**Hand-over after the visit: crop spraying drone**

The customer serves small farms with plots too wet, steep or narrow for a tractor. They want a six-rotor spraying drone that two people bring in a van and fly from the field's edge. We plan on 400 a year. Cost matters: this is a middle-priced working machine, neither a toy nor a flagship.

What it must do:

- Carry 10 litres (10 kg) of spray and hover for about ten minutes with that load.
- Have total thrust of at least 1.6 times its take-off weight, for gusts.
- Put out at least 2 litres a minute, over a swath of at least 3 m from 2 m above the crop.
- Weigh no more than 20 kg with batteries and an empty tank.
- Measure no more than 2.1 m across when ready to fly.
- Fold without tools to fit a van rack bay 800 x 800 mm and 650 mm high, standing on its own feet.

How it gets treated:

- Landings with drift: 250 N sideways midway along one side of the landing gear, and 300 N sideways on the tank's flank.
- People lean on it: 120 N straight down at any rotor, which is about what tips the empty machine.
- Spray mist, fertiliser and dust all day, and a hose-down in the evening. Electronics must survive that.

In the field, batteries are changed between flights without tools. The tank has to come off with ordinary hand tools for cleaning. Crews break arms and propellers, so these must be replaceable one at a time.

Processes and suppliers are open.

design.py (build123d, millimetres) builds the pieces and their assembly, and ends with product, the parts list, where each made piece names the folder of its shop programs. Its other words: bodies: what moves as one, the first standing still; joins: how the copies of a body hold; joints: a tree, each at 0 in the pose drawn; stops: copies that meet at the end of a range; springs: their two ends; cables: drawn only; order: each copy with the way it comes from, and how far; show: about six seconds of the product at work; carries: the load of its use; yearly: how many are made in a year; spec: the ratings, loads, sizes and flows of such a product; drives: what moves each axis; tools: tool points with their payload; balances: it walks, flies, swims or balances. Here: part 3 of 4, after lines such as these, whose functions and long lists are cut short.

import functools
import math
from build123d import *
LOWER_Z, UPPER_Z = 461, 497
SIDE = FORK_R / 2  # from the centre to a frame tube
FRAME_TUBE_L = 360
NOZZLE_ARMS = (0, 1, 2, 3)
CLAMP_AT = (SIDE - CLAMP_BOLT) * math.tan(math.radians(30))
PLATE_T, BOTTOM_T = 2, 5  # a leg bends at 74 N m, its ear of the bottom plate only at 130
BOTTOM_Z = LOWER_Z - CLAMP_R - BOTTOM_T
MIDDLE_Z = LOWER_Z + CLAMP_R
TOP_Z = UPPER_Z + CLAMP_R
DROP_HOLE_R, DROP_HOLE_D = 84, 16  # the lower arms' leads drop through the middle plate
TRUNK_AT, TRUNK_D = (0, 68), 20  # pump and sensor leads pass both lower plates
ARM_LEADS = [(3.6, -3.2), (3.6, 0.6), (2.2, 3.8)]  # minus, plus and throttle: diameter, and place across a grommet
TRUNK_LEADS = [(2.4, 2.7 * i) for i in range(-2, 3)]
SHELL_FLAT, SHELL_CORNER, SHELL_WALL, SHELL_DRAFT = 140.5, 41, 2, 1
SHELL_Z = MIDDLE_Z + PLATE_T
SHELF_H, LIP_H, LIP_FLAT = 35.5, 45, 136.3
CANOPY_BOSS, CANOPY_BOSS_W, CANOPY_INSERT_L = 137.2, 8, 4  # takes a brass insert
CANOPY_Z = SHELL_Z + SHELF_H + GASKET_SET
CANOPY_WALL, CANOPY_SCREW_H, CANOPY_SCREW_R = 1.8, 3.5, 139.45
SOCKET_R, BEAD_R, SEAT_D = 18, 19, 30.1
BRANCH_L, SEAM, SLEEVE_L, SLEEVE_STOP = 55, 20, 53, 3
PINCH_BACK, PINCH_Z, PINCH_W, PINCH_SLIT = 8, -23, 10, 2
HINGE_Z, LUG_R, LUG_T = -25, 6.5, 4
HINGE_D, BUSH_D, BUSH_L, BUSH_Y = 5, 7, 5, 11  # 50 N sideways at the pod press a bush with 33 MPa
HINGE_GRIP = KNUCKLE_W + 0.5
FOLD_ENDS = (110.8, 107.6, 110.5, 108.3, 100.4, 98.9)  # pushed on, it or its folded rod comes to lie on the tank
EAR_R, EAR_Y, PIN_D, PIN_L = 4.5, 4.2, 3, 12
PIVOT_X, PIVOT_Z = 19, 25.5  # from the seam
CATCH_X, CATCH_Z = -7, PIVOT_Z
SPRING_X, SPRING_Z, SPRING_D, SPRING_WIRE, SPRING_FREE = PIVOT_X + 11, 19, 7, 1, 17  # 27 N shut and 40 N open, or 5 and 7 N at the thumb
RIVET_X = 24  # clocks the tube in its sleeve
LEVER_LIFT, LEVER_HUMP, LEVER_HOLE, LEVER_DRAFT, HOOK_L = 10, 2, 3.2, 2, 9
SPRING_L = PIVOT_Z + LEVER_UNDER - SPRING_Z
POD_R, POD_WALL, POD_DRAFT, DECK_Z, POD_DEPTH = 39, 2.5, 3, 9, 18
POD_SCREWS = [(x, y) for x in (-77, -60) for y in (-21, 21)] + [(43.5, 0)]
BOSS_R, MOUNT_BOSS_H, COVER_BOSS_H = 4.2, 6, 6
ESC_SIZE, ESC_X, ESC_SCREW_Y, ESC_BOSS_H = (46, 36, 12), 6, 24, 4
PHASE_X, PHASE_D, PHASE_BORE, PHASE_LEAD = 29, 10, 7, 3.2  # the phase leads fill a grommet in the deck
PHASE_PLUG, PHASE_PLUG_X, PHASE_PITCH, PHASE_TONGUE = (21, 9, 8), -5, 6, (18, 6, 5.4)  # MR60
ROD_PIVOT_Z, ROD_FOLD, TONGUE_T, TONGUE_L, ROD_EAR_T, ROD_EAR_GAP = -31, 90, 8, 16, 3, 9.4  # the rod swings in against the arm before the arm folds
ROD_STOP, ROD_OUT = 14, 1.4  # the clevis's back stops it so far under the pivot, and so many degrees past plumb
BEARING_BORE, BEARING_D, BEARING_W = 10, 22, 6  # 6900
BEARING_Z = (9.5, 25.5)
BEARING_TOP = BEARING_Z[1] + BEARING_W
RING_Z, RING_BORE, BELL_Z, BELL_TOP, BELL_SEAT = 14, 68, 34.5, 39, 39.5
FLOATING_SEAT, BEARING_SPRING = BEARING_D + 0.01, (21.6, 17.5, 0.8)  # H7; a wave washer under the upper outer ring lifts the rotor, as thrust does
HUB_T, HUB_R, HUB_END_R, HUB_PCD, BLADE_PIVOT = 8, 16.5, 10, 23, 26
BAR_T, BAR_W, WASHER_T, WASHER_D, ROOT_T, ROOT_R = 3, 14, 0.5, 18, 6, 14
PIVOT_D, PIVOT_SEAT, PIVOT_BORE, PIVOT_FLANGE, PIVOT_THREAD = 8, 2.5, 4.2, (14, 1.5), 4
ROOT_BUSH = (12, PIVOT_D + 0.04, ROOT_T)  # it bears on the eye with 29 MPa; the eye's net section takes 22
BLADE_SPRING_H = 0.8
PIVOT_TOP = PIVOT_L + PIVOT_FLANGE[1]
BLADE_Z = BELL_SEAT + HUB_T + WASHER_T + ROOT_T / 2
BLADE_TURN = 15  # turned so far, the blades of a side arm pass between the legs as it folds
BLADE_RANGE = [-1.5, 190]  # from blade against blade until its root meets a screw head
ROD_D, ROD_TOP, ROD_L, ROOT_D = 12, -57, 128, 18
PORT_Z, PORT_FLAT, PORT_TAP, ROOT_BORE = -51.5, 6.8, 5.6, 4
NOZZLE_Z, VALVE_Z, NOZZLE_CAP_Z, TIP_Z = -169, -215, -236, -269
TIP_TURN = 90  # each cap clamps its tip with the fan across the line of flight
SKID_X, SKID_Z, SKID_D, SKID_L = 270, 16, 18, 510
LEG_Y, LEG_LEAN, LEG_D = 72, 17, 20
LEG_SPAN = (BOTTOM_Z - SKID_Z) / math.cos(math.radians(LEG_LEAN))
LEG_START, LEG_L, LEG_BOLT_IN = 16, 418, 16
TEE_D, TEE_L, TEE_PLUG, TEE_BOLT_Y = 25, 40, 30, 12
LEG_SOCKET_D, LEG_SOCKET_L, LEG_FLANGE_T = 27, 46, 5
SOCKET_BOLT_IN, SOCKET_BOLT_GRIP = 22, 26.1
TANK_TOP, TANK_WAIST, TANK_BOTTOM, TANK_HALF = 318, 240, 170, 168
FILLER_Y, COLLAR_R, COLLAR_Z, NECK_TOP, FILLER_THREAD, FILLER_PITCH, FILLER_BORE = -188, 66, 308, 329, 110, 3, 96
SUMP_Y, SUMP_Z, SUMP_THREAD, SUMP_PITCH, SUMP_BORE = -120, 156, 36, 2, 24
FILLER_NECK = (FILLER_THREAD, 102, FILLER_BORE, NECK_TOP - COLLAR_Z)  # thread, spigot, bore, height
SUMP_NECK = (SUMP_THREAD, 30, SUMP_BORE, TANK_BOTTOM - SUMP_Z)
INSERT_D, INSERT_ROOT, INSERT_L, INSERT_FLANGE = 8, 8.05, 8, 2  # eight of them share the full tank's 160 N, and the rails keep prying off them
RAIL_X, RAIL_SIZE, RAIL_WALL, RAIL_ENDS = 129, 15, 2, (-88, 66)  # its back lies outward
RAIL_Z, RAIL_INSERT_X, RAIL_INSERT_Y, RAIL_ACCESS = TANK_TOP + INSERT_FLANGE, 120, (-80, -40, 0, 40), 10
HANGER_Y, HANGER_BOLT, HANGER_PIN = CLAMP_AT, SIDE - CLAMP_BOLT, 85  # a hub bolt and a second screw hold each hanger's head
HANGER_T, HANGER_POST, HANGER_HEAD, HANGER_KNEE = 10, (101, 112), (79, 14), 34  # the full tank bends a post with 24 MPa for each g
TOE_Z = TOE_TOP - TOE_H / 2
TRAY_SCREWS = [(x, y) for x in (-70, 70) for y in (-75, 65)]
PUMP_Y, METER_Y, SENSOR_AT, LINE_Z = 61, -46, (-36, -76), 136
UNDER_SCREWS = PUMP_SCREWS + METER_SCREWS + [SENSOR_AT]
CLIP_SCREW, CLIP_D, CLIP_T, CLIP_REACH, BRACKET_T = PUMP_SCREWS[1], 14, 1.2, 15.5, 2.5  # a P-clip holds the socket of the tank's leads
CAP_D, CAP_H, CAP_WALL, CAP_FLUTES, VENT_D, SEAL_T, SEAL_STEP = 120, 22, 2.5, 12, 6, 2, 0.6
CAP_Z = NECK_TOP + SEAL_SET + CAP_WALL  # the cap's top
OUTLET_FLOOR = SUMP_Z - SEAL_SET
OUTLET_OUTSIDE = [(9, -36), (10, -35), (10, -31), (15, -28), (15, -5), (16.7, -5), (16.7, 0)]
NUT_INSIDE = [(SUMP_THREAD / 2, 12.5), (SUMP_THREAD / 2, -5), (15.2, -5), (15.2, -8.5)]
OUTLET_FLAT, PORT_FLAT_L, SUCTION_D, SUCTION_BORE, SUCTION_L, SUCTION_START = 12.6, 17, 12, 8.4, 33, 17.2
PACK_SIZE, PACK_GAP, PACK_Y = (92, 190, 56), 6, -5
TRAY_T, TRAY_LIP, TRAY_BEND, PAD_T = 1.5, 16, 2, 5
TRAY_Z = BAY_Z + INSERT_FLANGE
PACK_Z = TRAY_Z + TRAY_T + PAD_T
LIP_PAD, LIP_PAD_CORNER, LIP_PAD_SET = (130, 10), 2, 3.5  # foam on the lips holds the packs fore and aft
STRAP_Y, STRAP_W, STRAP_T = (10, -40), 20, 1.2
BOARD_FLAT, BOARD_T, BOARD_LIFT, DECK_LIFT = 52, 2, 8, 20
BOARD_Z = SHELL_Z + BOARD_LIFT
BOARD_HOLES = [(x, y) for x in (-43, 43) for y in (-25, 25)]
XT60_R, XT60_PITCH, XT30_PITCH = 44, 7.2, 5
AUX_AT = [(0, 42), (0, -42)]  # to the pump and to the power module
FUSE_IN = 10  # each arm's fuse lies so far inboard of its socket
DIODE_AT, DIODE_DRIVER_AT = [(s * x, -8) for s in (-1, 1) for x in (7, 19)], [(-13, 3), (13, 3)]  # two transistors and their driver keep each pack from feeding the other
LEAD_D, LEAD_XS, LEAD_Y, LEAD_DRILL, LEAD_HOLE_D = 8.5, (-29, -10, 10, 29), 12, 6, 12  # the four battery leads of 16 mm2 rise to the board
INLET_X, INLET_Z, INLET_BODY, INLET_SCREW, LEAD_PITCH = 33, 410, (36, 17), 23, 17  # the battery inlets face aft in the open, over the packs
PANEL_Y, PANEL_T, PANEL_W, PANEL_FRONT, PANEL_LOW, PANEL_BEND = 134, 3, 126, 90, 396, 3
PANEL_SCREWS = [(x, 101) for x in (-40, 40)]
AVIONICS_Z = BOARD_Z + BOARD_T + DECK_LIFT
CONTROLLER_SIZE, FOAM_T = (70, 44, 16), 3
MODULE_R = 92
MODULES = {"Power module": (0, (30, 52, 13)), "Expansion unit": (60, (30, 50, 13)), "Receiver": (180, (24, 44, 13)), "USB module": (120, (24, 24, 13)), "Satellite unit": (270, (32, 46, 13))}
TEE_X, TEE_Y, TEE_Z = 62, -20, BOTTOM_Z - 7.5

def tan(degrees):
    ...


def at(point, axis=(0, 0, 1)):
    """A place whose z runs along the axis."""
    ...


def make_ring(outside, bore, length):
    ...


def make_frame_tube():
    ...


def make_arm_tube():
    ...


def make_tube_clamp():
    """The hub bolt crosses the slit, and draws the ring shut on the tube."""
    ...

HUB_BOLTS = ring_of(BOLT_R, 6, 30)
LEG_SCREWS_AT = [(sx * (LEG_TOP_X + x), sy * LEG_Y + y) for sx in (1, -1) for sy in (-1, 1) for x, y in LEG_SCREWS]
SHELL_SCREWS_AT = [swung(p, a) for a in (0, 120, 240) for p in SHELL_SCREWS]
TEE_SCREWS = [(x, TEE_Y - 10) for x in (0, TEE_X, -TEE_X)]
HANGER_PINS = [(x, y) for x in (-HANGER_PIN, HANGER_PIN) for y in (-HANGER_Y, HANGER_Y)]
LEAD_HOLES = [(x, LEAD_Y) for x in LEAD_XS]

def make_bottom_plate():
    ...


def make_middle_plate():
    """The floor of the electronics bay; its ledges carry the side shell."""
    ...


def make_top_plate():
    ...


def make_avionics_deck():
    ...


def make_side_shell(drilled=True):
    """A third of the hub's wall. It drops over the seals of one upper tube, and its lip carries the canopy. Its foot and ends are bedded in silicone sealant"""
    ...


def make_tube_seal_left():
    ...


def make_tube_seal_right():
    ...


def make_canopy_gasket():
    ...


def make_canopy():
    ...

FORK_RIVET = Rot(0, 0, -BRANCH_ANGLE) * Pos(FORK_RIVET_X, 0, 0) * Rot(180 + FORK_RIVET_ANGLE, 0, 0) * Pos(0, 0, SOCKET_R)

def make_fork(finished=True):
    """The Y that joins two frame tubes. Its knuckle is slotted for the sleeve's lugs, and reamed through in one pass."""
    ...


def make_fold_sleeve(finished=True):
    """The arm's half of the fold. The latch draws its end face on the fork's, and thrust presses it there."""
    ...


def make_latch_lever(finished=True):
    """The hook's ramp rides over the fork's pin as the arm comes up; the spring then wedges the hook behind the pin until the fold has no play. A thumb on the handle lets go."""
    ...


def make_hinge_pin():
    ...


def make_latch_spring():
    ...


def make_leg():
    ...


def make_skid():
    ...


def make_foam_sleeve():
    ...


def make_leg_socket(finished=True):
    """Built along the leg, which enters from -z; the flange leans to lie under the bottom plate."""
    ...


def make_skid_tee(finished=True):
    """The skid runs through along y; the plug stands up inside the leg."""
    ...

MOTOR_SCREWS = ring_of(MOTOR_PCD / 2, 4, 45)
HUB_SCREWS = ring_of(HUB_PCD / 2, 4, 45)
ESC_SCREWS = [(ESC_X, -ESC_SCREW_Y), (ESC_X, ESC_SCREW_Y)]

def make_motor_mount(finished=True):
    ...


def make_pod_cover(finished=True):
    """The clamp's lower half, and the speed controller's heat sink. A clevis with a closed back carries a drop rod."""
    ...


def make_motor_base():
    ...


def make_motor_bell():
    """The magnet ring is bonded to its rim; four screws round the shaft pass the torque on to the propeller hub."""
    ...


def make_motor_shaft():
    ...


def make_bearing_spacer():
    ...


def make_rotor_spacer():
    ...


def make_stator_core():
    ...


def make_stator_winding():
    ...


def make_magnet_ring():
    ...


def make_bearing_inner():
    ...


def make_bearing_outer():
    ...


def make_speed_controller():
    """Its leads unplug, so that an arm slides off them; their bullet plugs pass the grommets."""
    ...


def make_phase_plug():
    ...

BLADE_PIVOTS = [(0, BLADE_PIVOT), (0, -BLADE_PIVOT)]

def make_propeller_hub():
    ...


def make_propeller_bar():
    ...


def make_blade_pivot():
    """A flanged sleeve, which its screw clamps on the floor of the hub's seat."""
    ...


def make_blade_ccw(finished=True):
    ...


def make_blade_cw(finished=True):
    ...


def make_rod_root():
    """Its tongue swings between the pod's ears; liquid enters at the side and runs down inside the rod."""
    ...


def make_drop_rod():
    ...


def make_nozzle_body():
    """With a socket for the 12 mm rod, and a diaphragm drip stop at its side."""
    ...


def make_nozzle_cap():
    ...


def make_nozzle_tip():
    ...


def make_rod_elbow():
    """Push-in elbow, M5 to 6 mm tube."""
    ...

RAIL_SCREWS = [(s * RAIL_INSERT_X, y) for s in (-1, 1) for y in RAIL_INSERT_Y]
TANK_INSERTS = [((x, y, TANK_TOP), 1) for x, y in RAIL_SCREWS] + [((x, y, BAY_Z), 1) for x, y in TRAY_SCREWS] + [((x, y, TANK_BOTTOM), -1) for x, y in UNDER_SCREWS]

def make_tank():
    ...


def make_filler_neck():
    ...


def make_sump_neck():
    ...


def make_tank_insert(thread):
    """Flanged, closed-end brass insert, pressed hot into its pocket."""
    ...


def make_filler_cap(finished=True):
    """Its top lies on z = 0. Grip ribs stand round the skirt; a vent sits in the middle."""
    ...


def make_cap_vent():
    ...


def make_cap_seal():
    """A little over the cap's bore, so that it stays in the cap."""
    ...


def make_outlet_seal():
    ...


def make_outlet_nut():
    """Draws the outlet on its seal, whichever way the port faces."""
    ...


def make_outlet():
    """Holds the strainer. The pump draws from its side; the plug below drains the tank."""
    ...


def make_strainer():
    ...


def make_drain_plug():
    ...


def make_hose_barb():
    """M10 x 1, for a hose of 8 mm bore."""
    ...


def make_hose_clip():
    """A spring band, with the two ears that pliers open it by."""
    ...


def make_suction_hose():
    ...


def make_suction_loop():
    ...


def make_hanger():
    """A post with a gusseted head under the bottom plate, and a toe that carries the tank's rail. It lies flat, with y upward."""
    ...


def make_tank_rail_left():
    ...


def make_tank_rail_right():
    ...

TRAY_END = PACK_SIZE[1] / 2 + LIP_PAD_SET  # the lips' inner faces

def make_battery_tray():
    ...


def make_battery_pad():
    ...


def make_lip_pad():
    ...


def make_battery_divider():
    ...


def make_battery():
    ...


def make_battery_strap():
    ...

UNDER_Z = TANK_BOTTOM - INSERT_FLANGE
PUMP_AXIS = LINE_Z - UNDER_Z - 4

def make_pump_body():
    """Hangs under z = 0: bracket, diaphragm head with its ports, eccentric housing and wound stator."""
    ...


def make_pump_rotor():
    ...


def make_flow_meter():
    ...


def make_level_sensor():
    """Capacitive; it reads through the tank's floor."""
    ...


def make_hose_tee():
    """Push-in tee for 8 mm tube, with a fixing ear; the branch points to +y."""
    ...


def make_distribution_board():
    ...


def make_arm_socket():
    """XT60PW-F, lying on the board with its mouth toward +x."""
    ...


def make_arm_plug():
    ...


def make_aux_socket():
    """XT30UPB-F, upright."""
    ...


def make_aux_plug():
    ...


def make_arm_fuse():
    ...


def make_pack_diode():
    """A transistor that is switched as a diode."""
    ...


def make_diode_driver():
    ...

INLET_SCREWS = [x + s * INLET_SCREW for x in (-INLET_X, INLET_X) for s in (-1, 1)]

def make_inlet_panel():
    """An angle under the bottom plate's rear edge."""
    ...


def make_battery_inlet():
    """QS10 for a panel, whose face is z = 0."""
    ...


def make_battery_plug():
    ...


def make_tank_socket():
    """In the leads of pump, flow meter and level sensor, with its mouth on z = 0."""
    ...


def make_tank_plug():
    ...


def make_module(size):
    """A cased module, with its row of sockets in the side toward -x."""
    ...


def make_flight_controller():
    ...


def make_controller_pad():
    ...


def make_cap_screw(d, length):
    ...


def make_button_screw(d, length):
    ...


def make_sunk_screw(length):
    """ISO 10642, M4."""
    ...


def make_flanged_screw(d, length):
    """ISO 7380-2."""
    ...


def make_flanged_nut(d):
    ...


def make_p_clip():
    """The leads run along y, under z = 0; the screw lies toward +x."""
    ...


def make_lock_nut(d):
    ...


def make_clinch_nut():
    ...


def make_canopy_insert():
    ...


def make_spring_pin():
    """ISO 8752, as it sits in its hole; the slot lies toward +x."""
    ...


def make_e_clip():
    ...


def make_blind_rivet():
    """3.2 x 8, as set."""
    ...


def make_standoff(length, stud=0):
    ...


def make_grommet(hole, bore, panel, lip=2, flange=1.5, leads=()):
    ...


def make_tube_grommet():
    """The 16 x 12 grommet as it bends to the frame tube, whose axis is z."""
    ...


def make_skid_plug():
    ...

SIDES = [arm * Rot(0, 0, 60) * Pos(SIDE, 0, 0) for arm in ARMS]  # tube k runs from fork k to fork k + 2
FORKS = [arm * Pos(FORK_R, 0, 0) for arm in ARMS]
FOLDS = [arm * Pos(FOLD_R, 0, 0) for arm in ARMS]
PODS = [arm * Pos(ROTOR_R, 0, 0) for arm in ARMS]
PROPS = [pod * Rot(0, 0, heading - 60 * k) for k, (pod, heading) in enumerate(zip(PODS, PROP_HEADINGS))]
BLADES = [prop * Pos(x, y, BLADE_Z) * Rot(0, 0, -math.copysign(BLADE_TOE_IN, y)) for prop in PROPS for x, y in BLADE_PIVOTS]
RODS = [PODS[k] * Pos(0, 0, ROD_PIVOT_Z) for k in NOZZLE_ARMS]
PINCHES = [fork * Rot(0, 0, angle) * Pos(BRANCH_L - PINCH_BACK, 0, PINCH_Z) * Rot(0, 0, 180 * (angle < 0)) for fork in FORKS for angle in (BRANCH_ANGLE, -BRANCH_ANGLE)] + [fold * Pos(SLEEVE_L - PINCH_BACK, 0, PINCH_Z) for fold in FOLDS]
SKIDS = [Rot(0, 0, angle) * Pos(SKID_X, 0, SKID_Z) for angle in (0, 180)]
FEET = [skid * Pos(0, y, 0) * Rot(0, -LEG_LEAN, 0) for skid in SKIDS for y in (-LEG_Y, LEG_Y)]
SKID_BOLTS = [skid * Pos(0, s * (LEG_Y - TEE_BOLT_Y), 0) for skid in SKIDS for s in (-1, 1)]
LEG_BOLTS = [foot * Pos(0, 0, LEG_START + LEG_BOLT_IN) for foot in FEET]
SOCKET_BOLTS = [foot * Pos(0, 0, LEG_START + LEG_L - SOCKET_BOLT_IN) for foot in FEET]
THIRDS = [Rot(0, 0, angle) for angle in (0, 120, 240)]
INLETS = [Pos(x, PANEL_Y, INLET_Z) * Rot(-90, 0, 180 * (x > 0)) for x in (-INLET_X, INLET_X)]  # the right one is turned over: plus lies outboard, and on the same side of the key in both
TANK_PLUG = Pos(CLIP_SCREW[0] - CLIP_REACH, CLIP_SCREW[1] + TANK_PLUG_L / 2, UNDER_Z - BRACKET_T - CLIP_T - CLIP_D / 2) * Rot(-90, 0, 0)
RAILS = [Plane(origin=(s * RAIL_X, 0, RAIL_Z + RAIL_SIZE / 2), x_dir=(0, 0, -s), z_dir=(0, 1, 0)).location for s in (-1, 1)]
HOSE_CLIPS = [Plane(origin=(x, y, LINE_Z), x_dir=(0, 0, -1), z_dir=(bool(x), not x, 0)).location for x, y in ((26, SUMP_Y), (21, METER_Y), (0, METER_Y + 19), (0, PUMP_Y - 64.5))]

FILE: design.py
ARM_SOCKETS = [Rot(0, 0, 60 * k + 60) * Pos(XT60_R, 0, BOARD_Z + BOARD_T) for k in range(6)]
MODULE_AT = {name: Rot(0, 0, angle) * Pos(MODULE_R, 0, TOP_Z + PLATE_T) for name, (angle, _) in MODULES.items()}
ELBOW = Plane(origin=(0, PORT_FLAT, PORT_Z), x_dir=(-1, 0, tan(25)), z_dir=(0, 1, 0)).location
X, Y, Z = Vector(1, 0, 0), Vector(0, 1, 0), Vector(0, 0, 1)
ESC_Z, PLATE_TOP, PIVOT_FLOOR = POD_WALL - POD_DEPTH, BOTTOM_Z + BOTTOM_T, BELL_SEAT + HUB_T - PIVOT_SEAT
PHASE_Z = ESC_Z + ESC_SIZE[2] + PHASE_PLUG[2] / 2
HUB_NUTS = [(x, y, BOTTOM_Z) for x, y in HUB_BOLTS if abs(x) < 1]  # the other four bolts screw into the hangers

if __name__ == "__main__":
    frame_tube, tube_clamp, tube_grommet, y_fork, fold_sleeve, arm_tube = make_frame_tube(), make_tube_clamp(), make_tube_grommet(), make_fork(), make_fold_sleeve(), make_arm_tube()
    latch_lever, latch_spring, hinge_pin, hinge_bush, e_clip, spring_pin, rivet = make_latch_lever(), make_latch_spring(), make_hinge_pin(), make_ring(BUSH_D, HINGE_D + 0.03, BUSH_L), make_e_clip(), make_spring_pin(), make_blind_rivet()
    motor_mount, pod_cover, speed_controller, motor_base, motor_bell, motor_shaft = make_motor_mount(), make_pod_cover(), make_speed_controller(), make_motor_base(), make_motor_bell(), make_motor_shaft()
    stator_core, stator_winding, magnet_ring, bearing_inner, bearing_outer = make_stator_core(), make_stator_winding(), make_magnet_ring(), make_bearing_inner(), make_bearing_outer()
    bearing_spacer, rotor_spacer, end_washer, blade_washer, wave_m4, blade_spring = make_bearing_spacer(), make_rotor_spacer(), make_ring(12, 4.3, 1), make_ring(WASHER_D, PIVOT_D + 0.2, WASHER_T), make_ring(9, 4.3, 0.5), make_ring(13, PIVOT_D + 0.4, BLADE_SPRING_H)
    propeller_hub, propeller_bar, blade_ccw, blade_cw, blade_pivot, blade_bush = make_propeller_hub(), make_propeller_bar(), make_blade_ccw(), make_blade_cw(), make_blade_pivot(), make_ring(*ROOT_BUSH)
    bearing_spring, phase_plug, phase_grommet, seal_left, seal_right = make_ring(*BEARING_SPRING), make_phase_plug(), make_grommet(PHASE_D, PHASE_BORE, POD_WALL, lip=1.5), make_tube_seal_left(), make_tube_seal_right()
    rod_root, drop_rod, rod_elbow, nozzle_body, nozzle_cap, nozzle_tip = make_rod_root(), make_drop_rod(), make_rod_elbow(), make_nozzle_body(), make_nozzle_cap(), make_nozzle_tip()
    leg, leg_socket, skid, skid_tee, foam_sleeve, skid_plug = make_leg(), make_leg_socket(), make_skid(), make_skid_tee(), make_foam_sleeve(), make_skid_plug()
    side_shell, hanger, battery, strap, lip_pad, hose_tee, suction_hose, hose_clip = make_side_shell(), make_hanger(), make_battery(), make_battery_strap(), make_lip_pad(), make_hose_tee(), make_suction_hose(), make_hose_clip()
    arm_socket, arm_plug, aux_socket, aux_plug, inlet, battery_plug = make_arm_socket(), make_arm_plug(), make_aux_socket(), make_aux_plug(), make_battery_inlet(), make_battery_plug()
    arm_fuse, pack_diode, diode_driver = make_arm_fuse(), make_pack_diode(), make_diode_driver()
    insert_m4, board_post, deck_post = make_tank_insert(4), make_standoff(BOARD_LIFT), make_standoff(DECK_LIFT, 6)
    drop_grommet, trunk_grommet, lead_grommet = make_grommet(DROP_HOLE_D, 12, PLATE_T, leads=ARM_LEADS), make_grommet(TRUNK_D, 15, PLATE_T, leads=TRUNK_LEADS), make_grommet(LEAD_HOLE_D, LEAD_D, PLATE_T)
    cap_m3x8, cap_m3x12, cap_m4x35, hub_bolt = make_cap_screw(3, 8), make_cap_screw(3, 12), make_cap_screw(4, 35), make_cap_screw(5, 85)
    flanged_m3x16, flanged_m4x8, flanged_m4x10 = make_flanged_screw(3, 16), make_flanged_screw(4, 8), make_flanged_screw(4, 10)
    button_m3x5, button_m3x6, button_m3x8, button_m3x12, button_m3x16, button_m3x25, button_m3x30 = (make_button_screw(3, length) for length in (5, 6, 8, 12, 16, 25, 30))
    button_m4x8, button_m4x10, button_m4x12, button_m4x16, button_m4x20, button_m4x22 = (make_button_screw(4, length) for length in (8, 10, 12, 16, 20, 22))
    nut_m3, nut_m4, nut_m5, flanged_m3, flanged_m4 = make_lock_nut(3), make_lock_nut(4), make_lock_nut(5), make_flanged_nut(3), make_flanged_nut(4)
    clinch_nut, canopy_insert, sunk_m4x18 = make_clinch_nut(), make_canopy_insert(), make_sunk_screw(18)

    assembly = Compound(children=[
        Pos(0, 0, BOTTOM_Z) * make_bottom_plate(),  # Bottom plate-1
        Pos(0, 0, MIDDLE_Z) * make_middle_plate(),  # Middle plate-1
        Pos(0, 0, TOP_Z) * make_top_plate(),  # Top plate-1
        *[side * at((0, FRAME_TUBE_L / 2, 0)) * Rot(90, 0, 0) * frame_tube for side in SIDES],  # Frame tube
        *[side * Pos(0, y, 0) * Rot(90, 0, 0) * tube_clamp for side in SIDES for y in (-CLAMP_AT, CLAMP_AT)],  # Tube clamp
        *[side * Rot(90, 0, 0) * tube_grommet for side in SIDES],  # Tube grommet
        *[Pos(x, y, TOP_Z + PLATE_T) * hub_bolt for x, y in HUB_BOLTS],  # Hub bolt
        *[at(p, -Z) * nut_m5 for p in HUB_NUTS],  # Hub nut
        *[third * Pos(0, 0, SHELL_Z) * side_shell for third in THIRDS],  # Side shell
        *[side * Pos(-SIDE, 0, SHELL_Z - UPPER_Z) * seal_left for side in SIDES[1::2]],  # Tube seal left
        *[side * Pos(-SIDE, 0, SHELL_Z - UPPER_Z) * seal_right for side in SIDES[1::2]],  # Tube seal right
        *[Pos(x, y, SHELL_Z + SHELL_WALL) * button_m3x6 for x, y in SHELL_SCREWS_AT],  # Shell screw
        *[at((x, y, MIDDLE_Z), -Z) * clinch_nut for x, y in SHELL_SCREWS_AT],  # Shell nut
        Pos(0, 0, SHELL_Z + SHELF_H) * make_canopy_gasket(),  # Canopy gasket-1
        Pos(0, 0, CANOPY_Z) * make_canopy(),  # Canopy-1
        *[third * at((CANOPY_SCREW_R, 0, CANOPY_Z + CANOPY_SCREW_H), X) * button_m3x6 for third in THIRDS],  # Canopy screw
        *[third * at((CANOPY_BOSS, 0, CANOPY_Z + CANOPY_SCREW_H), X) * canopy_insert for third in THIRDS],  # Canopy insert

        *[fork * y_fork for fork in FORKS],  # Fork
        *[fork * FORK_RIVET * rivet for fork in FORKS],  # Fork rivet
        *[fold * fold_sleeve for fold in FOLDS],  # Fold sleeve
        *[pinch * at((0, -PINCH_W / 2 - 0.06, 0), -Y) * flanged_m3x16 for pinch in PINCHES],  # Pinch screw
        *[pinch * at((0, PINCH_W / 2 + 0.07, 0), Y) * flanged_m3 for pinch in PINCHES],  # Pinch nut
        *[fold * at((0, y - BUSH_L / 2, HINGE_Z), Y) * hinge_bush for fold in FOLDS for y in (-BUSH_Y, BUSH_Y)],  # Hinge bush
        *[fold * at((0, -HINGE_GRIP / 2, HINGE_Z), Y) * hinge_pin for fold in FOLDS],  # Hinge pin
        *[fold * Pos(0, HINGE_GRIP / 2 + 0.05, HINGE_Z) * Rot(-90, 0, -90) * e_clip for fold in FOLDS],  # Hinge clip
        *[fold * Pos(CATCH_X, -PIN_L / 2, CATCH_Z) * Rot(-90, 0, 0) * spring_pin for fold in FOLDS],  # Catch pin
        *[fold * Pos(PIVOT_X, -PIN_L / 2, PIVOT_Z) * Rot(-90, 0, 180) * spring_pin for fold in FOLDS],  # Lever pin
        *[fold * Pos(PIVOT_X, 0, PIVOT_Z) * latch_lever for fold in FOLDS],  # Latch lever
        *[fold * Pos(SPRING_X, 0, SPRING_Z) * latch_spring for fold in FOLDS],  # Latch spring
        *[fold * Pos(SLEEVE_STOP, 0, 0) * Rot(0, 90, 0) * arm_tube for fold in FOLDS],  # Arm tube
        *[fold * at((RIVET_X, 0, -SOCKET_R), -Z) * rivet for fold in FOLDS],  # Sleeve rivet

        *[pod * motor_mount for pod in PODS],  # Motor mount
        *[pod * pod_cover for pod in PODS],  # Pod cover
        *[pod * at((x, y, -COVER_BOSS_H), -Z) * cap_m3x12 for pod in PODS for x, y in POD_SCREWS],  # Pod screw
        *[pod * Pos(ESC_X, 0, ESC_Z) * speed_controller for pod in PODS],  # Speed controller
        *[pod * Pos(x, y, ESC_Z + ESC_BOSS_H + 2) * button_m3x8 for pod in PODS for x, y in ESC_SCREWS],  # Controller screw
        *[pod * Pos(PHASE_PLUG_X, 0, PHASE_Z) * phase_plug for pod in PODS],  # Phase plug
        *[pod * Pos(PHASE_X, 0, DECK_Z) * phase_grommet for pod in PODS],  # Phase grommet
        *[pod * motor_base for pod in PODS],  # Motor base
        *[pod * at((0, 0, BEARING_Z[1]), -Z) * bearing_spring for pod in PODS],  # Preload washer
        *[pod * at((x, y, DECK_Z - POD_WALL), -Z) * cap_m3x8 for pod in PODS for x, y in MOTOR_SCREWS],  # Motor screw
        *[pod * stator_core for pod in PODS],  # Stator core
        *[pod * stator_winding for pod in PODS],  # Stator winding
        *[pod * Pos(0, 0, z) * bearing_outer for pod in PODS for z in BEARING_Z],  # Bearing outer ring
        *[pod * Pos(0, 0, z) * bearing_inner for pod in PODS for z in BEARING_Z],  # Bearing inner ring
        *[prop * Pos(0, 0, BEARING_Z[0] + BEARING_W) * bearing_spacer for prop in PROPS],  # Bearing spacer
        *[prop * motor_shaft for prop in PROPS],  # Motor shaft
        *[prop * Pos(0, 0, BEARING_TOP) * rotor_spacer for prop in PROPS],  # Rotor spacer
        *[prop * motor_bell for prop in PROPS],  # Motor bell
        *[prop * magnet_ring for prop in PROPS],  # Magnet ring
        *[prop * Pos(0, 0, BEARING_Z[0] - 1) * end_washer for prop in PROPS],  # Shaft washer
        *[prop * at((0, 0, BEARING_Z[0] - 1), -Z) * button_m4x8 for prop in PROPS],  # Shaft screw

        *[prop * Pos(0, 0, BELL_SEAT) * propeller_hub for prop in PROPS],  # Propeller hub
        *[prop * Pos(x, y, BELL_SEAT + HUB_T) * cap_m3x12 for prop in PROPS for x, y in HUB_SCREWS],  # Propeller screw
        *[place * blade_ccw for k in (0, 2, 4) for place in BLADES[2 * k:2 * k + 2]],  # Blade CCW
        *[place * blade_cw for k in (1, 3, 5) for place in BLADES[2 * k:2 * k + 2]],  # Blade CW
        *[place * Pos(0, 0, z) * blade_washer for place in BLADES for z in (-ROOT_T / 2 - WASHER_T, ROOT_T / 2)],  # Blade washer
        *[prop * Pos(0, 0, BLADE_Z + ROOT_T / 2 + WASHER_T) * propeller_bar for prop in PROPS],  # Propeller bar
        *[place * Pos(0, 0, ROOT_T / 2 + WASHER_T + BAR_T) * blade_spring for place in BLADES],  # Blade spring
        *[place * Pos(0, 0, -ROOT_T / 2) * blade_bush for place in BLADES],  # Blade bush
        *[prop * Pos(x, y, PIVOT_FLOOR) * blade_pivot for prop in PROPS for x, y in BLADE_PIVOTS],  # Blade pivot
        *[prop * Pos(x, y, PIVOT_FLOOR + PIVOT_TOP) * button_m4x20 for prop in PROPS for x, y in BLADE_PIVOTS],  # Blade screw

        *[rod * rod_root for rod in RODS],  # Rod root
        *[rod * at((0, s * TONGUE_T / 2, 0), s * Y) * wave_m4 for rod in RODS for s in (-1, 1)],  # Rod washer
        *[rod * at((0, -ROD_EAR_GAP / 2 - ROD_EAR_T - 0.04, 0), -Y) * button_m4x22 for rod in RODS],  # Rod screw
        *[rod * at((0, ROD_EAR_GAP / 2 + ROD_EAR_T + 0.04, 0), Y) * nut_m4 for rod in RODS],  # Rod nut
        *[rod * ELBOW * rod_elbow for rod in RODS],  # Rod elbow
        *[rod * Pos(0, 0, ROD_TOP - ROD_L) * drop_rod for rod in RODS],  # Drop rod
        *[rod * nozzle_body for rod in RODS],  # Nozzle body
        *[rod * Pos(0, 0, NOZZLE_CAP_Z) * nozzle_cap for rod in RODS],  # Nozzle cap
        *[rod * Pos(0, 0, NOZZLE_CAP_Z) * Rot(0, 0, TIP_TURN - 60 * k) * nozzle_tip for k, rod in zip(NOZZLE_ARMS, RODS)],  # Nozzle tip

        *[foot * Pos(0, 0, LEG_SPAN) * leg_socket for foot in FEET],  # Leg socket
        *[Pos(x, y, PLATE_TOP) * sunk_m4x18 for x, y in LEG_SCREWS_AT],  # Flange screw
        *[at((x, y, BOTTOM_Z - LEG_FLANGE_T), -Z) * Rot(0, 0, 30) * flanged_m4 for x, y in LEG_SCREWS_AT],  # Flange nut
        *[foot * Pos(0, 0, LEG_START) * leg for foot in FEET],  # Leg
        *[bolt * at((SOCKET_BOLT_GRIP / 2, 0, 0), X) * cap_m4x35 for bolt in SOCKET_BOLTS],  # Socket bolt
        *[bolt * at((-SOCKET_BOLT_GRIP / 2, 0, 0), -X) * nut_m4 for bolt in SOCKET_BOLTS],  # Socket nut
        *[foot * skid_tee for foot in FEET],  # Skid tee
        *[bolt * at((0, -LEG_D / 2, 0), -Y) * button_m3x25 for bolt in LEG_BOLTS],  # Leg bolt
        *[bolt * at((0, LEG_D / 2, 0), Y) * nut_m3 for bolt in LEG_BOLTS],  # Leg nut
        *[place * Pos(0, -SKID_L / 2, 0) * Rot(-90, 0, 0) * skid for place in SKIDS],  # Skid
        *[bolt * at((TEE_D / 2, 0, 0), X) * button_m3x30 for bolt in SKID_BOLTS],  # Skid bolt
        *[bolt * at((-TEE_D / 2, 0, 0), -X) * nut_m3 for bolt in SKID_BOLTS],  # Skid nut
        *[place * at((0, s * SKID_L / 2, 0), -s * Y) * foam_sleeve for place in SKIDS for s in (-1, 1)],  # Foam sleeve
        *[place * at((0, s * SKID_L / 2, 0), s * Y) * skid_plug for place in SKIDS for s in (-1, 1)],  # Skid plug

        Pos(0, 0, 0) * make_tank(),  # Tank-1
        Pos(0, FILLER_Y, COLLAR_Z) * make_filler_neck(),  # Filler neck-1
        at((0, SUMP_Y, TANK_BOTTOM), -Z) * make_sump_neck(),  # Sump neck-1
        *[at(p, way * Z) * insert_m4 for p, way in TANK_INSERTS],  # Tank insert
        RAILS[0] * make_tank_rail_left(),  # Tank rail left-1
        RAILS[1] * make_tank_rail_right(),  # Tank rail right-1
        *[Pos(x, y, RAIL_Z + RAIL_WALL) * flanged_m4x10 for x, y in RAIL_SCREWS],  # Rail screw
        *[Pos(0, y, 0) * Rot(0, 0, 180 * (x < 0)) * Rot(90, 0, 0) * Pos(0, 0, -HANGER_T / 2) * hanger for x, y in HANGER_PINS],  # Hanger

        *[Pos(x, y, PLATE_TOP) * button_m4x12 for x, y in HANGER_PINS],  # Hanger screw
        *[at((s * RAIL_X, y, TOE_Z), s * X) * button_m4x10 for s in (-1, 1) for y in (-HANGER_Y, HANGER_Y)],  # Toe screw
        Pos(0, FILLER_Y, CAP_Z) * make_filler_cap(),  # Filler cap-1
        Pos(0, FILLER_Y, CAP_Z) * make_cap_vent(),  # Cap vent-1
        Pos(0, FILLER_Y, CAP_Z - CAP_WALL - SEAL_T) * make_cap_seal(),  # Cap seal-1
        Pos(0, SUMP_Y, OUTLET_FLOOR) * Rot(0, 0, -90) * make_outlet(),  # Outlet-1
        Pos(0, SUMP_Y, OUTLET_FLOOR) * make_outlet_nut(),  # Outlet nut-1
        Pos(0, SUMP_Y, OUTLET_FLOOR) * make_outlet_seal(),  # Outlet seal-1
        Pos(0, SUMP_Y, OUTLET_FLOOR) * make_strainer(),  # Strainer-1
        Pos(0, SUMP_Y, OUTLET_FLOOR + OUTLET_OUTSIDE[0][1]) * make_drain_plug(),  # Drain plug-1
        Pos(OUTLET_FLAT, SUMP_Y, LINE_Z) * Rot(0, 0, -90) * Rot(-90, 0, 0) * make_hose_barb(),  # Hose barb-1
        Pos(0, 0, LINE_Z) * make_suction_loop(),  # Suction loop-1
        at((0, METER_Y + SUCTION_START, LINE_Z), Y) * suction_hose,  # Suction hose-1
        *[place * hose_clip for place in HOSE_CLIPS],  # Hose clip
        Pos(0, METER_Y, UNDER_Z) * make_flow_meter(),  # Flow meter-1
        Pos(*SENSOR_AT, UNDER_Z) * make_level_sensor(),  # Level sensor-1
        Pos(0, PUMP_Y, UNDER_Z) * make_pump_body(),  # Pump body-1
        at((0, PUMP_Y + 12, UNDER_Z + PUMP_AXIS), Y) * make_pump_rotor(),  # Pump rotor-1
        *[at((x, y, UNDER_Z - BRACKET_T), -Z) * flanged_m4x10 for x, y in UNDER_SCREWS if (x, y) != CLIP_SCREW],  # Under screw
        Pos(*CLIP_SCREW, UNDER_Z - BRACKET_T) * Pos(-CLIP_REACH, 0, 0) * make_p_clip(),  # Lead clip-1
        at((*CLIP_SCREW, UNDER_Z - BRACKET_T - 2 * CLIP_T), -Z) * button_m4x12,  # Clip screw-1
        TANK_PLUG * make_tank_socket(),  # Tank socket-1
        TANK_PLUG * make_tank_plug(),  # Tank plug-1
        *[Pos(x, TEE_Y, TEE_Z) * hose_tee for x, _ in TEE_SCREWS],  # Hose tee
        *[Pos(x, y, PLATE_TOP) * button_m3x16 for x, y in TEE_SCREWS],  # Tee screw
        *[at((x, y, BOTTOM_Z - 4), -Z) * nut_m3 for x, y in TEE_SCREWS],  # Tee nut

        Pos(0, PACK_Y, TRAY_Z) * make_battery_tray(),  # Battery tray-1
        *[Pos(x, y, TRAY_Z + TRAY_T) * flanged_m4x8 for x, y in TRAY_SCREWS],  # Tray screw
        Pos(0, PACK_Y, TRAY_Z + TRAY_T) * make_battery_pad(),  # Battery pad-1
        *[Pos(0, PACK_Y + s * TRAY_END, TRAY_Z + TRAY_LIP - LIP_PAD[1] / 2) * Rot(90 * s, 0, 0) * lip_pad for s in (-1, 1)],  # Lip pad
        *[Pos(s * (PACK_SIZE[0] + PACK_GAP) / 2, PACK_Y, PACK_Z) * battery for s in (1, -1)],  # Battery
        Pos(-PACK_GAP / 2, PACK_Y, PACK_Z + PACK_SIZE[2] / 2) * Rot(0, 90, 0) * make_battery_divider(),  # Battery divider-1
        *[Pos(0, y, TRAY_Z) * strap for y in STRAP_Y],  # Battery strap
        *[place * inlet for place in INLETS],  # Battery inlet
        *[place * battery_plug for place in INLETS],  # Battery plug
        *[at((x, PANEL_Y + 3, INLET_Z), Y) * button_m3x12 for x in INLET_SCREWS],  # Inlet screw
        *[at((x, PANEL_Y - PANEL_T, INLET_Z), -Y) * nut_m3 for x in INLET_SCREWS],  # Inlet nut
        Pos(0, 0, 0) * make_inlet_panel(),  # Inlet panel-1
        *[Pos(x, y, PLATE_TOP) * button_m4x16 for x, y in PANEL_SCREWS],  # Panel screw
        *[at((x, y, BOTTOM_Z - PANEL_T), -Z) * nut_m4 for x, y in PANEL_SCREWS],  # Panel nut

        *[third * Rot(0, 0, 60) * Pos(DROP_HOLE_R, 0, SHELL_Z) * drop_grommet for third in THIRDS],  # Drop grommet
        *[Pos(x, y, SHELL_Z) * lead_grommet for x, y in LEAD_HOLES],  # Lead grommet
        Pos(*TRUNK_AT, SHELL_Z) * Rot(0, 0, 90) * trunk_grommet,  # Trunk grommet-1
        Pos(*TRUNK_AT, PLATE_TOP) * make_grommet(TRUNK_D, 15, BOTTOM_T, lip=1.5, flange=2),  # Floor grommet-1
        *[Pos(x, y, SHELL_Z) * board_post for x, y in BOARD_HOLES],  # Board post
        *[at((x, y, MIDDLE_Z), -Z) * button_m3x5 for x, y in BOARD_HOLES],  # Post screw
        Pos(0, 0, BOARD_Z) * make_distribution_board(),  # Distribution board-1
        *[place * arm_socket for place in ARM_SOCKETS],  # Arm socket
        *[place * arm_plug for place in ARM_SOCKETS],  # Arm plug
        *[Pos(x, y, BOARD_Z + BOARD_T) * aux_socket for x, y in AUX_AT],  # Aux socket
        *[Pos(x, y, BOARD_Z + BOARD_T) * aux_plug for x, y in AUX_AT],  # Aux plug
        *[place * Pos(-FUSE_IN, 0, 0) * arm_fuse for place in ARM_SOCKETS],  # Arm fuse
        *[Pos(x, y, BOARD_Z + BOARD_T) * pack_diode for x, y in DIODE_AT],  # Pack diode
        *[Pos(x, y, BOARD_Z + BOARD_T) * diode_driver for x, y in DIODE_DRIVER_AT],  # Diode driver
        *[Pos(x, y, BOARD_Z + BOARD_T) * deck_post for x, y in BOARD_HOLES],  # Deck post
        Pos(0, 0, AVIONICS_Z) * make_avionics_deck(),  # Avionics deck-1
        *[Pos(x, y, AVIONICS_Z + PLATE_T) * button_m3x6 for x, y in BOARD_HOLES],  # Deck screw
        Pos(0, 0, AVIONICS_Z + PLATE_T) * make_controller_pad(),  # Controller pad-1
        Pos(0, 0, AVIONICS_Z + PLATE_T + FOAM_T) * make_flight_controller(),  # Flight controller-1
        MODULE_AT["Power module"] * make_module(MODULES["Power module"][1]),  # Power module-1
        MODULE_AT["Expansion unit"] * make_module(MODULES["Expansion unit"][1]),  # Expansion unit-1
        MODULE_AT["Receiver"] * make_module(MODULES["Receiver"][1]),  # Receiver-1
        MODULE_AT["USB module"] * make_module(MODULES["USB module"][1]),  # USB module-1
        MODULE_AT["Satellite unit"] * make_module(MODULES["Satellite unit"][1]),  # Satellite unit-1
    ])


# ---------------------------------------------------------------- Product


def made(name, material, finish, **more):
    return {name: {"folder": name.lower().replace(" ", "_"), "material": material, "finish": finish, **more}}


def bought(names, what, material=None, finish=None, grams=None, **more):
    return {name: {"bought": what, **({"material": material, "finish": finish, "grams": grams} if material else {}), **more} for name in names.split(", ")}


def standard(what, *names):
    return {name: {"bought": what, "material": "stainless steel 304", "finish": "stainless steel"} for name in names}


def thread(male, d, pitch, start, end):
    return {"male": male, "d": d, "pitch": pitch, "from": list(start), "to": list(end)}


ALUMINIUM, STRONG, SHEET, NYLON, DIE_CAST, CAST = "aluminium 6061-T6", "aluminium 7075-T6", "aluminium 5052-H32", "PA6-GF30", "aluminium A380", "aluminium A356"
WHITE, CARBON, DARK, BLACK, BRIGHT = "#eef1f4 plastic", "#34373c paint", "#3a3b3e paint", "black plastic", "aluminium"
MOTOR = "frameless brushless outrunner motor 6215, 24 slots, 28 poles, 180 KV, 50.4 V 1800 W"
NOZZLE = "spray nozzle with diaphragm check valve, screw cap and 110-015 flat-fan tip, socket for 12 mm tube"
PUMP = "brushless motor 48 V 60 W with diaphragm pump head, 3.5 l/min, 4 bar, controller and bracket"
XT60, XT30, QS10 = "XT60PW connector pair, keyed, 60 A", "XT30U connector pair, keyed, 30 A", "QS10 anti-spark connector pair with panel flange, keyed, for 16 mm2, 180 A, 400 A peak"
INLINE = "sealed inline connector pair, 10 poles, keyed, 60 V 5 A"
STAINLESS = ("stainless steel 304", "stainless steel")

PIECES = {
    **made("Bottom plate", STRONG, CARBON), **made("Middle plate", ALUMINIUM, CARBON), **made("Top plate", STRONG, CARBON), **made("Avionics deck", STRONG, CARBON),
    **made("Frame tube", ALUMINIUM, CARBON), **made("Arm tube", ALUMINIUM, CARBON), **made("Tube clamp", ALUMINIUM, "black anodised"),
    **made("Side shell", "ASA", "#242424 plastic"), **made("Canopy", "ASA", WHITE), **made("Canopy gasket", "foam", "black rubber"),
    **made("Tube seal left", "rubber EPDM", "black rubber"), **made("Tube seal right", "rubber EPDM", "black rubber"),
    **made("Fork", CAST, "#eef1f4 paint"), **made("Fold sleeve", NYLON, WHITE), **made("Latch lever", DIE_CAST, "#eef1f4 paint"),
    **made("Hinge pin", "stainless steel 303", "stainless steel"), **made("Latch spring", "stainless steel 304", "stainless steel"),
    **made("Motor mount", DIE_CAST, DARK), **made("Pod cover", DIE_CAST, DARK),
    **made("Motor base", ALUMINIUM, "grey anodised"), **made("Motor bell", ALUMINIUM, "grey anodised"), **made("Motor shaft", "stainless steel 420", "stainless steel"),
    **made("Bearing spacer", ALUMINIUM, BRIGHT), **made("Rotor spacer", ALUMINIUM, BRIGHT),
    **made("Propeller hub", STRONG, "black anodised"), **made("Propeller bar", STRONG, "grey anodised"), **made("Blade pivot", "stainless steel 303", "stainless steel"),
    **made("Blade CCW", NYLON, "#6d7379 plastic"), **made("Blade CW", NYLON, "#6d7379 plastic"),
    **made("Rod root", ALUMINIUM, "black anodised"), **made("Drop rod", ALUMINIUM, "black anodised"),
    **made("Leg", ALUMINIUM, CARBON), **made("Leg socket", NYLON, BLACK), **made("Skid", ALUMINIUM, BRIGHT), **made("Skid tee", NYLON, WHITE), **made("Foam sleeve", "foam", "#2c2f33 rubber"),
    **made("Tank", "HDPE", WHITE), **made("Sump neck", "HDPE", WHITE, threads=[thread(True, SUMP_THREAD, SUMP_PITCH, (0, 0, 0), (0, 0, SUMP_NECK[3]))]),
    **made("Filler neck", "HDPE", WHITE, threads=[thread(True, FILLER_THREAD, FILLER_PITCH, (0, 0, 0), (0, 0, FILLER_NECK[3]))]),
    **made("Filler cap", "PP", "#4a5057 plastic", threads=[thread(False, FILLER_THREAD, FILLER_PITCH, (0, 0, -CAP_H), (0, 0, -CAP_WALL))]),
    **made("Outlet", "acetal (POM)", WHITE), **made("Outlet nut", "acetal (POM)", WHITE, threads=[thread(False, SUMP_THREAD, SUMP_PITCH, (0, 0, NUT_INSIDE[0][1]), (0, 0, 0))]),
    **made("Cap seal", "rubber EPDM", "black rubber"), **made("Outlet seal", "rubber EPDM", "black rubber"), **made("Suction hose", "silicone", "clear", tube=12),
    **made("Hanger", ALUMINIUM, "#eef1f4 paint"), **made("Tank rail left", ALUMINIUM, "#eef1f4 paint"), **made("Tank rail right", ALUMINIUM, "#eef1f4 paint"), **made("Inlet panel", SHEET, "black anodised"),
    **made("Battery tray", SHEET, "black anodised"), **made("Battery pad", "foam", "black rubber"), **made("Battery divider", "foam", "#9a9aa0 rubber"),
    **made("Distribution board", "FR4", BLACK), **made("Controller pad", "foam", "black rubber"), **made("Lip pad", "foam", "black rubber"),
    **bought("Stator core", MOTOR, "electrical steel", "steel", 120), **bought("Stator winding", MOTOR, "copper", "copper", 70), **bought("Magnet ring", MOTOR, "steel and neodymium", "#3d3c38 paint", 95),
    **bought("Bearing inner ring", "BEARING 6900"), **bought("Bearing outer ring", "BEARING 6900"),
    **bought("Speed controller", "potted field-oriented speed controller, 50.4 V 80 A, with sealed sockets for its leads", "aluminium", "black anodised", 60),
    **bought("Phase plug", "MR60 plug, three poles, keyed, 60 A", "PA6", "yellow plastic", 5),
    **bought("Preload washer", "wave spring washer for a 22 mm bearing, 17.5 x 21.6 x 0.2, 2 free, 30 N at 0.8", "stainless spring steel 301", "stainless steel", 0.2, flexible=True),
    **bought("Blade bush", "plain bush 8 x 12 x 6, bronze", "phosphor bronze", "brass", 3.3),
    **bought("Blade washer", "ptfe shim washer 8.2 x 18 x 0.5", "PTFE", "white plastic", 0.22),
    **bought("Blade spring", "wave spring washer 8.4 x 13 x 0.25, three waves, 1.8 free, 30 N at 0.8", "stainless spring steel 301", "stainless steel", 0.2, flexible=True),
    **bought("Shaft washer", "large washer M4, 4.3 x 12 x 1, ISO 7093", *STAINLESS, 0.8),
    **bought("Hinge bush", "plain bush 5 x 7 x 5, acetal", "acetal (POM)", BLACK, 0.13),
    **bought("Sleeve rivet, Fork rivet", "blind rivet 3.2 x 8, dome, stainless, grip 3 to 5", *STAINLESS, 0.6, set=True),
    **bought("Catch pin, Lever pin", "slotted spring pin ISO 8752 3 x 12, heavy duty, 6.32 kN", "stainless spring steel 301", "stainless steel", 0.4, flexible=True),
    **bought("Pinch screw", "flanged button head screw M3 x 16, A2", *STAINLESS, 1.1, threads=[thread(True, 3, 0.5, (0, 0, 0), (0, 0, -16))]),
    **bought("Tray screw", "flanged button head screw M4 x 8, A2, self-locking with a nylon patch", *STAINLESS, 1.3, threads=[thread(True, 4, 0.7, (0, 0, 0), (0, 0, -8))]),
    **bought("Under screw, Rail screw", "flanged button head screw M4 x 10, A2, self-locking with a nylon patch", *STAINLESS, 1.5, threads=[thread(True, 4, 0.7, (0, 0, 0), (0, 0, -10))]),
    **bought("Pinch nut", "flanged nylon-insert lock nut M3, A2", *STAINLESS, 0.6, threads=[thread(False, 3, 0.5, (0, 0, 0), (0, 0, 2.9))]),
    **bought("Flange nut", "flanged nylon-insert lock nut M4, A2", *STAINLESS, 1.3, threads=[thread(False, 4, 0.7, (0, 0, 0), (0, 0, 3.9))]),
    **bought("Canopy insert", "INSERT M3x4"), **bought("Lead clip", "nylon P-clip 14 mm, 10 wide, M4, black", "PA6", BLACK, 1.1, flexible=True),
    **bought("Hose clip", "spring band hose clip for 12 mm hose, 6 wide", "stainless spring steel 301", "stainless steel", 1.6, flexible=True),
    **bought("Nozzle body", NOZZLE, "PA6", BLACK, 26, threads=[thread(True, 18, 1.5, (0, 0, NOZZLE_CAP_Z), (0, 0, NOZZLE_CAP_Z - 12))]),
    **bought("Nozzle cap", NOZZLE, "PA6", "#3fae55 plastic", 6, threads=[thread(False, 18, 1.5, (0, 0, 0), (0, 0, -14))]), **bought("Nozzle tip", NOZZLE, "acetal (POM)", "#3fae55 plastic", 2),
    **bought("Rod elbow", "push-in elbow M5, 6 mm tube, swivelling, 10 bar", "PBT", "#6d6d72 plastic", 6.7, threads=[thread(True, 5, 0.8, (0, 0, 0), (0, 0, -4))]),
    **bought("Hose tee", "push-in tee for 8 mm tube, with fixing ear, 10 bar", "PBT", BLACK, 12),
    **bought("Hose barb", "hose barb fitting M10x1 with O-ring, hose 8 mm, straight", "acetal (POM)", WHITE, 2.4, threads=[thread(True, 10, 1, (0, 0, 0), (0, 0, -8))]),
    **bought("Drain plug", "thumb drain plug M10 x 1 with seal", "PP", BLACK, 4, threads=[thread(True, 10, 1, (0, 0, 0), (0, 0, 8))]),
    **bought("Strainer", "flanged thimble strainer 27 x 28, 50 mesh", "stainless steel 316", "stainless steel", 4),
    **bought("Cap vent", "snap-in duckbill vent valve for a 6 mm hole", "silicone", "#4a5057 rubber", 0.6),
    **bought("Pump body", PUMP, "PA6-GF30", BLACK, 290), **bought("Pump rotor", PUMP, "aluminium and steel", "black anodised", 60),
    **bought("Flow meter", "turbine flow meter 5 V, 0.3 to 6 l/min, for 12 mm hose", "acetal (POM)", BLACK, 40),
    **bought("Level sensor", "capacitive liquid level sensor 5 V", "ABS", BLACK, 8),
    **bought("Suction loop", "silicone hose 12 x 8, 170 long", "silicone", "clear", 12, tube=12),
    **bought("Tank insert", "knurled heat-set insert M4 x 10, 8.8 over the knurl for an 8 hole, flanged, closed end", "brass", "brass", 4, threads=[thread(False, 4, 0.7, (0, 0, INSERT_FLANGE), (0, 0, 1 - INSERT_L))]),
    **bought("Skid plug", "ribbed tube plug with a 31 mm bumper head, for 18 x 1 tube", "rubber EPDM", "black rubber", 7),
    **bought("Battery", "lithium polymer battery pack 12S 44.4 V 8 Ah 15C in a hard case, with 200 A fuse, protection board and thermistor", "lithium polymer", "#26272a plastic", 2050),
    **bought("Battery strap", "hook-and-loop battery strap 20 x 600, with buckle", "fabric", "#5c5e62 plastic", 12, flexible=True),
    **bought("Battery inlet", QS10, "PA6", BLACK, 34), **bought("Battery plug", QS10, "PA6", BLACK, 34),
    **bought("Tank socket", INLINE, "PA6", BLACK, 7), **bought("Tank plug", INLINE, "PA6", BLACK, 8),
    **bought("Arm socket", XT60, "PA6", "yellow plastic", 4), **bought("Arm plug", XT60, "PA6", "yellow plastic", 4),
    **bought("Aux socket", XT30, "PA6", "yellow plastic", 1), **bought("Aux plug", XT30, "PA6", "yellow plastic", 1),
    **bought("Arm fuse", "surface-mount fuse 60 A, 75 V DC", "FR4", "white plastic", 1),
    **bought("Pack diode", "N-channel MOSFET 100 V, 1.5 milliohm, TOLL case", "FR4", BLACK, 0.8), **bought("Diode driver", "ideal-diode controller for N-channel MOSFETs, 80 V", "FR4", BLACK, 0.1),
    **bought("Flight controller", "agricultural flight controller 5 V 3 W, with gyros, accelerometers and barometer", "aluminium", BRIGHT, 85),
    **bought("Power module", "power module, 50.4 V to 5 V 3 A, with voltage sensing", "aluminium", BRIGHT, 36),
    **bought("Expansion unit", "CAN expansion unit 5 V, for pump, flow meter and level sensor", "aluminium", BRIGHT, 30),
    **bought("Receiver", "radio receiver 2.4 GHz 5 V, with built-in aerials", "ABS", BLACK, 15),
    **bought("USB module", "USB and status lamp module 5 V", "ABS", "grey plastic", 12),
    **bought("Satellite unit", "satellite receiver with compass, 5 V", "ABS", WHITE, 38),
    **bought("Tube grommet", "closed rubber grommet for a 16 mm hole, 16 x 12, 1 mm panel", "rubber EPDM", "black rubber", 0.9, flexible=True),
    **bought("Drop grommet", "closed rubber grommet for a 16 mm hole, 16 x 12, 2 mm panel", "rubber EPDM", "black rubber", 1.4, flexible=True),
    **bought("Trunk grommet", "closed rubber grommet for a 20 mm hole, 20 x 15, 2 mm panel", "rubber EPDM", "black rubber", 2, flexible=True),
    **bought("Floor grommet", "narrow-flange rubber grommet for a 20 mm hole, 20 x 15, 5 mm panel", "rubber EPDM", "black rubber", 2.5, flexible=True),
    **bought("Lead grommet", "rubber grommet for a 12 mm hole, 12 x 8, 2 mm panel", "rubber EPDM", "black rubber", 0.7, flexible=True),  # stretched over its lead
    **bought("Phase grommet", "narrow-flange rubber grommet for a 10 mm hole, 10 x 7, 2.5 mm panel", "rubber EPDM", "black rubber", 0.5, flexible=True),
    **bought("Board post", "hexagon standoff M3 x 8, female-female, 5.5 across flats, brass", "brass", "brass", 1.4, threads=[thread(False, 3, 0.5, (0, 0, 0), (0, 0, BOARD_LIFT))]),
    **bought("Deck post", "hexagon standoff M3 x 20, male-female, 5.5 across flats, brass", "brass", "brass", 4.3, threads=[thread(True, 3, 0.5, (0, 0, 0), (0, 0, -6)), thread(False, 3, 0.5, (0, 0, DECK_LIFT), (0, 0, DECK_LIFT - 6))]),
    **standard("ISO4762 M3x8", "Motor screw"), **standard("ISO4762 M3x12", "Pod screw", "Propeller screw"),
    **standard("ISO4762 M4x35", "Socket bolt"), **standard("ISO4762 M5x85", "Hub bolt"),
    **standard("ISO7380 M3x5", "Post screw"), **standard("ISO7380 M3x6", "Shell screw", "Deck screw", "Canopy screw"), **standard("ISO7380 M3x8", "Controller screw"), **standard("ISO7380 M3x12", "Inlet screw"), **standard("ISO7380 M3x16", "Tee screw"),
    **standard("ISO7380 M3x25", "Leg bolt"), **standard("ISO7380 M3x30", "Skid bolt"), **standard("ISO7380 M4x8", "Shaft screw"), **standard("ISO7380 M4x10", "Toe screw"),
    **standard("ISO7380 M4x12", "Clip screw", "Hanger screw"), **standard("ISO7380 M4x16", "Panel screw"), **standard("ISO10642 M4x18", "Flange screw"), **standard("ISO7380 M4x20", "Blade screw"), **standard("ISO7380 M4x22", "Rod screw"),
    **standard("ISO10511 M3", "Leg nut", "Skid nut", "Tee nut", "Inlet nut"), **standard("ISO10511 M4", "Rod nut", "Socket nut", "Panel nut"), **standard("ISO7040 M5", "Hub nut"),
    **standard("CLINCH M3", "Shell nut"), **standard("DIN6799 4", "Hinge clip"), **standard("DIN137 M4", "Rod washer"),
}


def one(name, k):
    return f"{name}-{k + 1}"


def some(name, count, k=0):
    """The copies of the k-th set of so many."""
    return [one(name, count * k + i) for i in range(count)]


def each(k, *names):
    return [one(name, k) for name in names]


def point(place, *local):
    return [round(v, 2) for v in (place * Pos(*local)).position]


def way(place, local):
    return [round(v, 4) for v in ((place * Pos(local)).position - place.position).normalized()]


def blade(k, i):
    return one("Blade CW" if k % 2 else "Blade CCW", k // 2 * 2 + i)


def hinge(name, on, place, local, axis, **more):
    return {"name": name, "type": "hinge", "on": on, "moves": name.replace("fold", "arm"), "at": point(place, *local), "axis": way(place, axis), **more}


HERE = Location()
BODIES, JOINS, JOINTS, STOPS, SPRINGS, DRIVES = {"frame": ["Bottom plate-1"]}, [], [], [], [], []
for k in range(6):
    arm, fold, latch, rotor = (f"{name} {k + 1}" for name in ("arm", "fold", "latch", "rotor"))
    rod = k in NOZZLE_ARMS
    before_folding = {latch: LEVER_LIFT, **({f"rod {k + 1}": ROD_FOLD} if rod else {}), **({rotor: BLADE_TURN} if k in (0, 3) else {})}
    BODIES[arm] = (each(k, "Fold sleeve", "Arm tube", "Sleeve rivet", "Lever pin", "Latch spring", "Motor mount", "Pod cover", "Speed controller", "Motor base", "Stator core", "Stator winding")
                   + each(k, "Phase plug", "Phase grommet", "Preload washer")
                   + each(12 + k, "Pinch screw", "Pinch nut") + some("Hinge bush", 2, k) + some("Pod screw", 5, k) + some("Controller screw", 2, k) + some("Motor screw", 4, k) + some("Bearing outer ring", 2, k)
                   + (each(k, "Rod screw", "Rod nut") + some("Rod washer", 2, k)) * rod)
    BODIES[latch] = each(k, "Latch lever")
    BODIES[rotor] = (each(k, "Motor bell", "Magnet ring", "Motor shaft", "Bearing spacer", "Rotor spacer", "Shaft washer", "Shaft screw", "Propeller hub", "Propeller bar")
                     + some("Bearing inner ring", 2, k) + some("Propeller screw", 4, k) + some("Blade pivot", 2, k) + some("Blade screw", 2, k) + some("Blade spring", 2, k) + some("Blade washer", 4, k))
    JOINTS += [hinge(fold, "frame", FOLDS[k], (0, 0, HINGE_Z), Y, range=[0, FOLD_ENDS[k]], after=before_folding, holds_by=each(k, "Latch lever", "Catch pin")),
               hinge(latch, arm, FOLDS[k], (PIVOT_X, 0, PIVOT_Z), Y, range=[0, LEVER_LIFT]),
               hinge(rotor, arm, PODS[k], (0, 0, BEARING_TOP), -Z if k % 2 else Z)]
    STOPS += [{"joint": fold, "at": 0, "between": each(k, "Fold sleeve", "Fork")}, {"joint": fold, "at": FOLD_ENDS[k], "between": [one("Drop rod" if rod else "Arm tube", k), "Tank-1"]}]
    STOPS += [{"joint": latch, "at": 0, "between": each(k, "Latch lever", "Catch pin")}, {"joint": latch, "at": LEVER_LIFT, "between": each(k, "Latch lever", "Arm tube")}]
    SPRINGS.append({"copy": one("Latch spring", k), "from": [arm, point(FOLDS[k], SPRING_X, 0, SPRING_Z)], "to": [latch, point(FOLDS[k], SPRING_X, 0, SPRING_Z + SPRING_L)]})
    DRIVES.append({"joint": rotor, "by": each(k, "Stator core", "Magnet ring"), "rated": 1.4, "peak": 2.5, "speed": 36000})  # 0.053 N m an ampere: 26 A and 47 A
    for i, letter in enumerate("ab"):
        name = f"blade {k + 1}{letter}"
        BODIES[name] = [blade(k, i), one("Blade bush", 2 * k + i)]
        JOINTS.append(hinge(name, rotor, BLADES[2 * k + i], (0, 0, 0), -Z if i else Z, range=BLADE_RANGE, holds_by=[blade(k, i), one("Blade washer", 4 * k + 2 * i + 1)]))
        JOINS += [[one("Tube clamp", 2 * k + i), one("Frame tube", k), "clamp"], [one("Fork", (k + 2 * i) % 6), one("Frame tube", k), "clamp"], [one("Hinge bush", 2 * k + i), one("Fold sleeve", k), "press"],
                  [one("Blade bush", 2 * k + i), blade(k, i), "press"]]
    JOINS.append([one("Bearing outer ring", 2 * k), one("Motor base", k), "press"])
    JOINS += [[*each(k, a, b), how] for a, b, how in (
        ("Fold sleeve", "Arm tube", "clamp"), ("Motor mount", "Arm tube", "clamp"), ("Pod cover", "Arm tube", "clamp"), ("Catch pin", "Fork", "press"), ("Lever pin", "Fold sleeve", "press"),
        ("Motor shaft", "Motor bell", "press"), ("Magnet ring", "Motor bell", "glue"), ("Stator core", "Motor base", "glue"), ("Phase plug", "Speed controller", "press"), ("Phase grommet", "Motor mount", "snap"))]
    JOINS += [[*each(k, "Shaft screw", "Motor shaft"), "glue"], *([screw, one("Propeller hub", k), "glue"] for screw in some("Blade screw", 2, k))]  # threadlocker, as on every screw in the pod, which a key still undoes
    JOINS += [[copy, "Distribution board-1", "solder"] for copy in each(k, "Arm socket", "Arm fuse")]
    if rod:
        name = f"rod {k + 1}"
        BODIES[name] = each(k, "Rod root", "Rod elbow", "Drop rod", "Nozzle body", "Nozzle cap", "Nozzle tip")
        JOINTS.append(hinge(name, arm, RODS[k], (0, 0, 0), Y, range=[-ROD_OUT, ROD_FOLD], holds_by=[one("Rod washer", 2 * k), one("Rod root", k)]))
        STOPS += [{"joint": name, "at": -ROD_OUT, "between": each(k, "Rod root", "Pod cover")}, {"joint": name, "at": ROD_FOLD, "between": each(k, "Nozzle cap", "Arm tube")}]
        JOINS += [[*each(k, "Drop rod", "Rod root"), "glue"], [*each(k, "Nozzle body", "Drop rod"), "glue"]]
BODIES["pump"] = ["Pump rotor-1"]
BODIES["filler cap"] = ["Filler cap-1", "Cap vent-1", "Cap seal-1"]
JOINTS += [hinge("pump", "frame", HERE, (0, PUMP_Y + 12, UNDER_Z + PUMP_AXIS), Y),
           {"name": "filler cap", "type": "screw", "on": "frame", "moves": "filler cap", "at": [0, FILLER_Y, NECK_TOP], "axis": [0, 0, 1], "pitch": FILLER_PITCH, "range": [0, 2160], "comes_out": True}]
DRIVES.append({"joint": "pump", "by": ["Pump body-1", "Pump rotor-1"], "rated": 0.15, "peak": 0.3, "speed": 18000})
JOINS += [[copy, "Tank-1", "press"] for copy in some("Tank insert", len(TANK_INSERTS))]
JOINS += [[one(f"Tube seal {hand}", i), one("Frame tube", 2 * i + 1), "press"] for hand in ("left", "right") for i in range(3)]
JOINS += [[*each(i, "Canopy insert", "Side shell"), "press"] for i in range(3)]
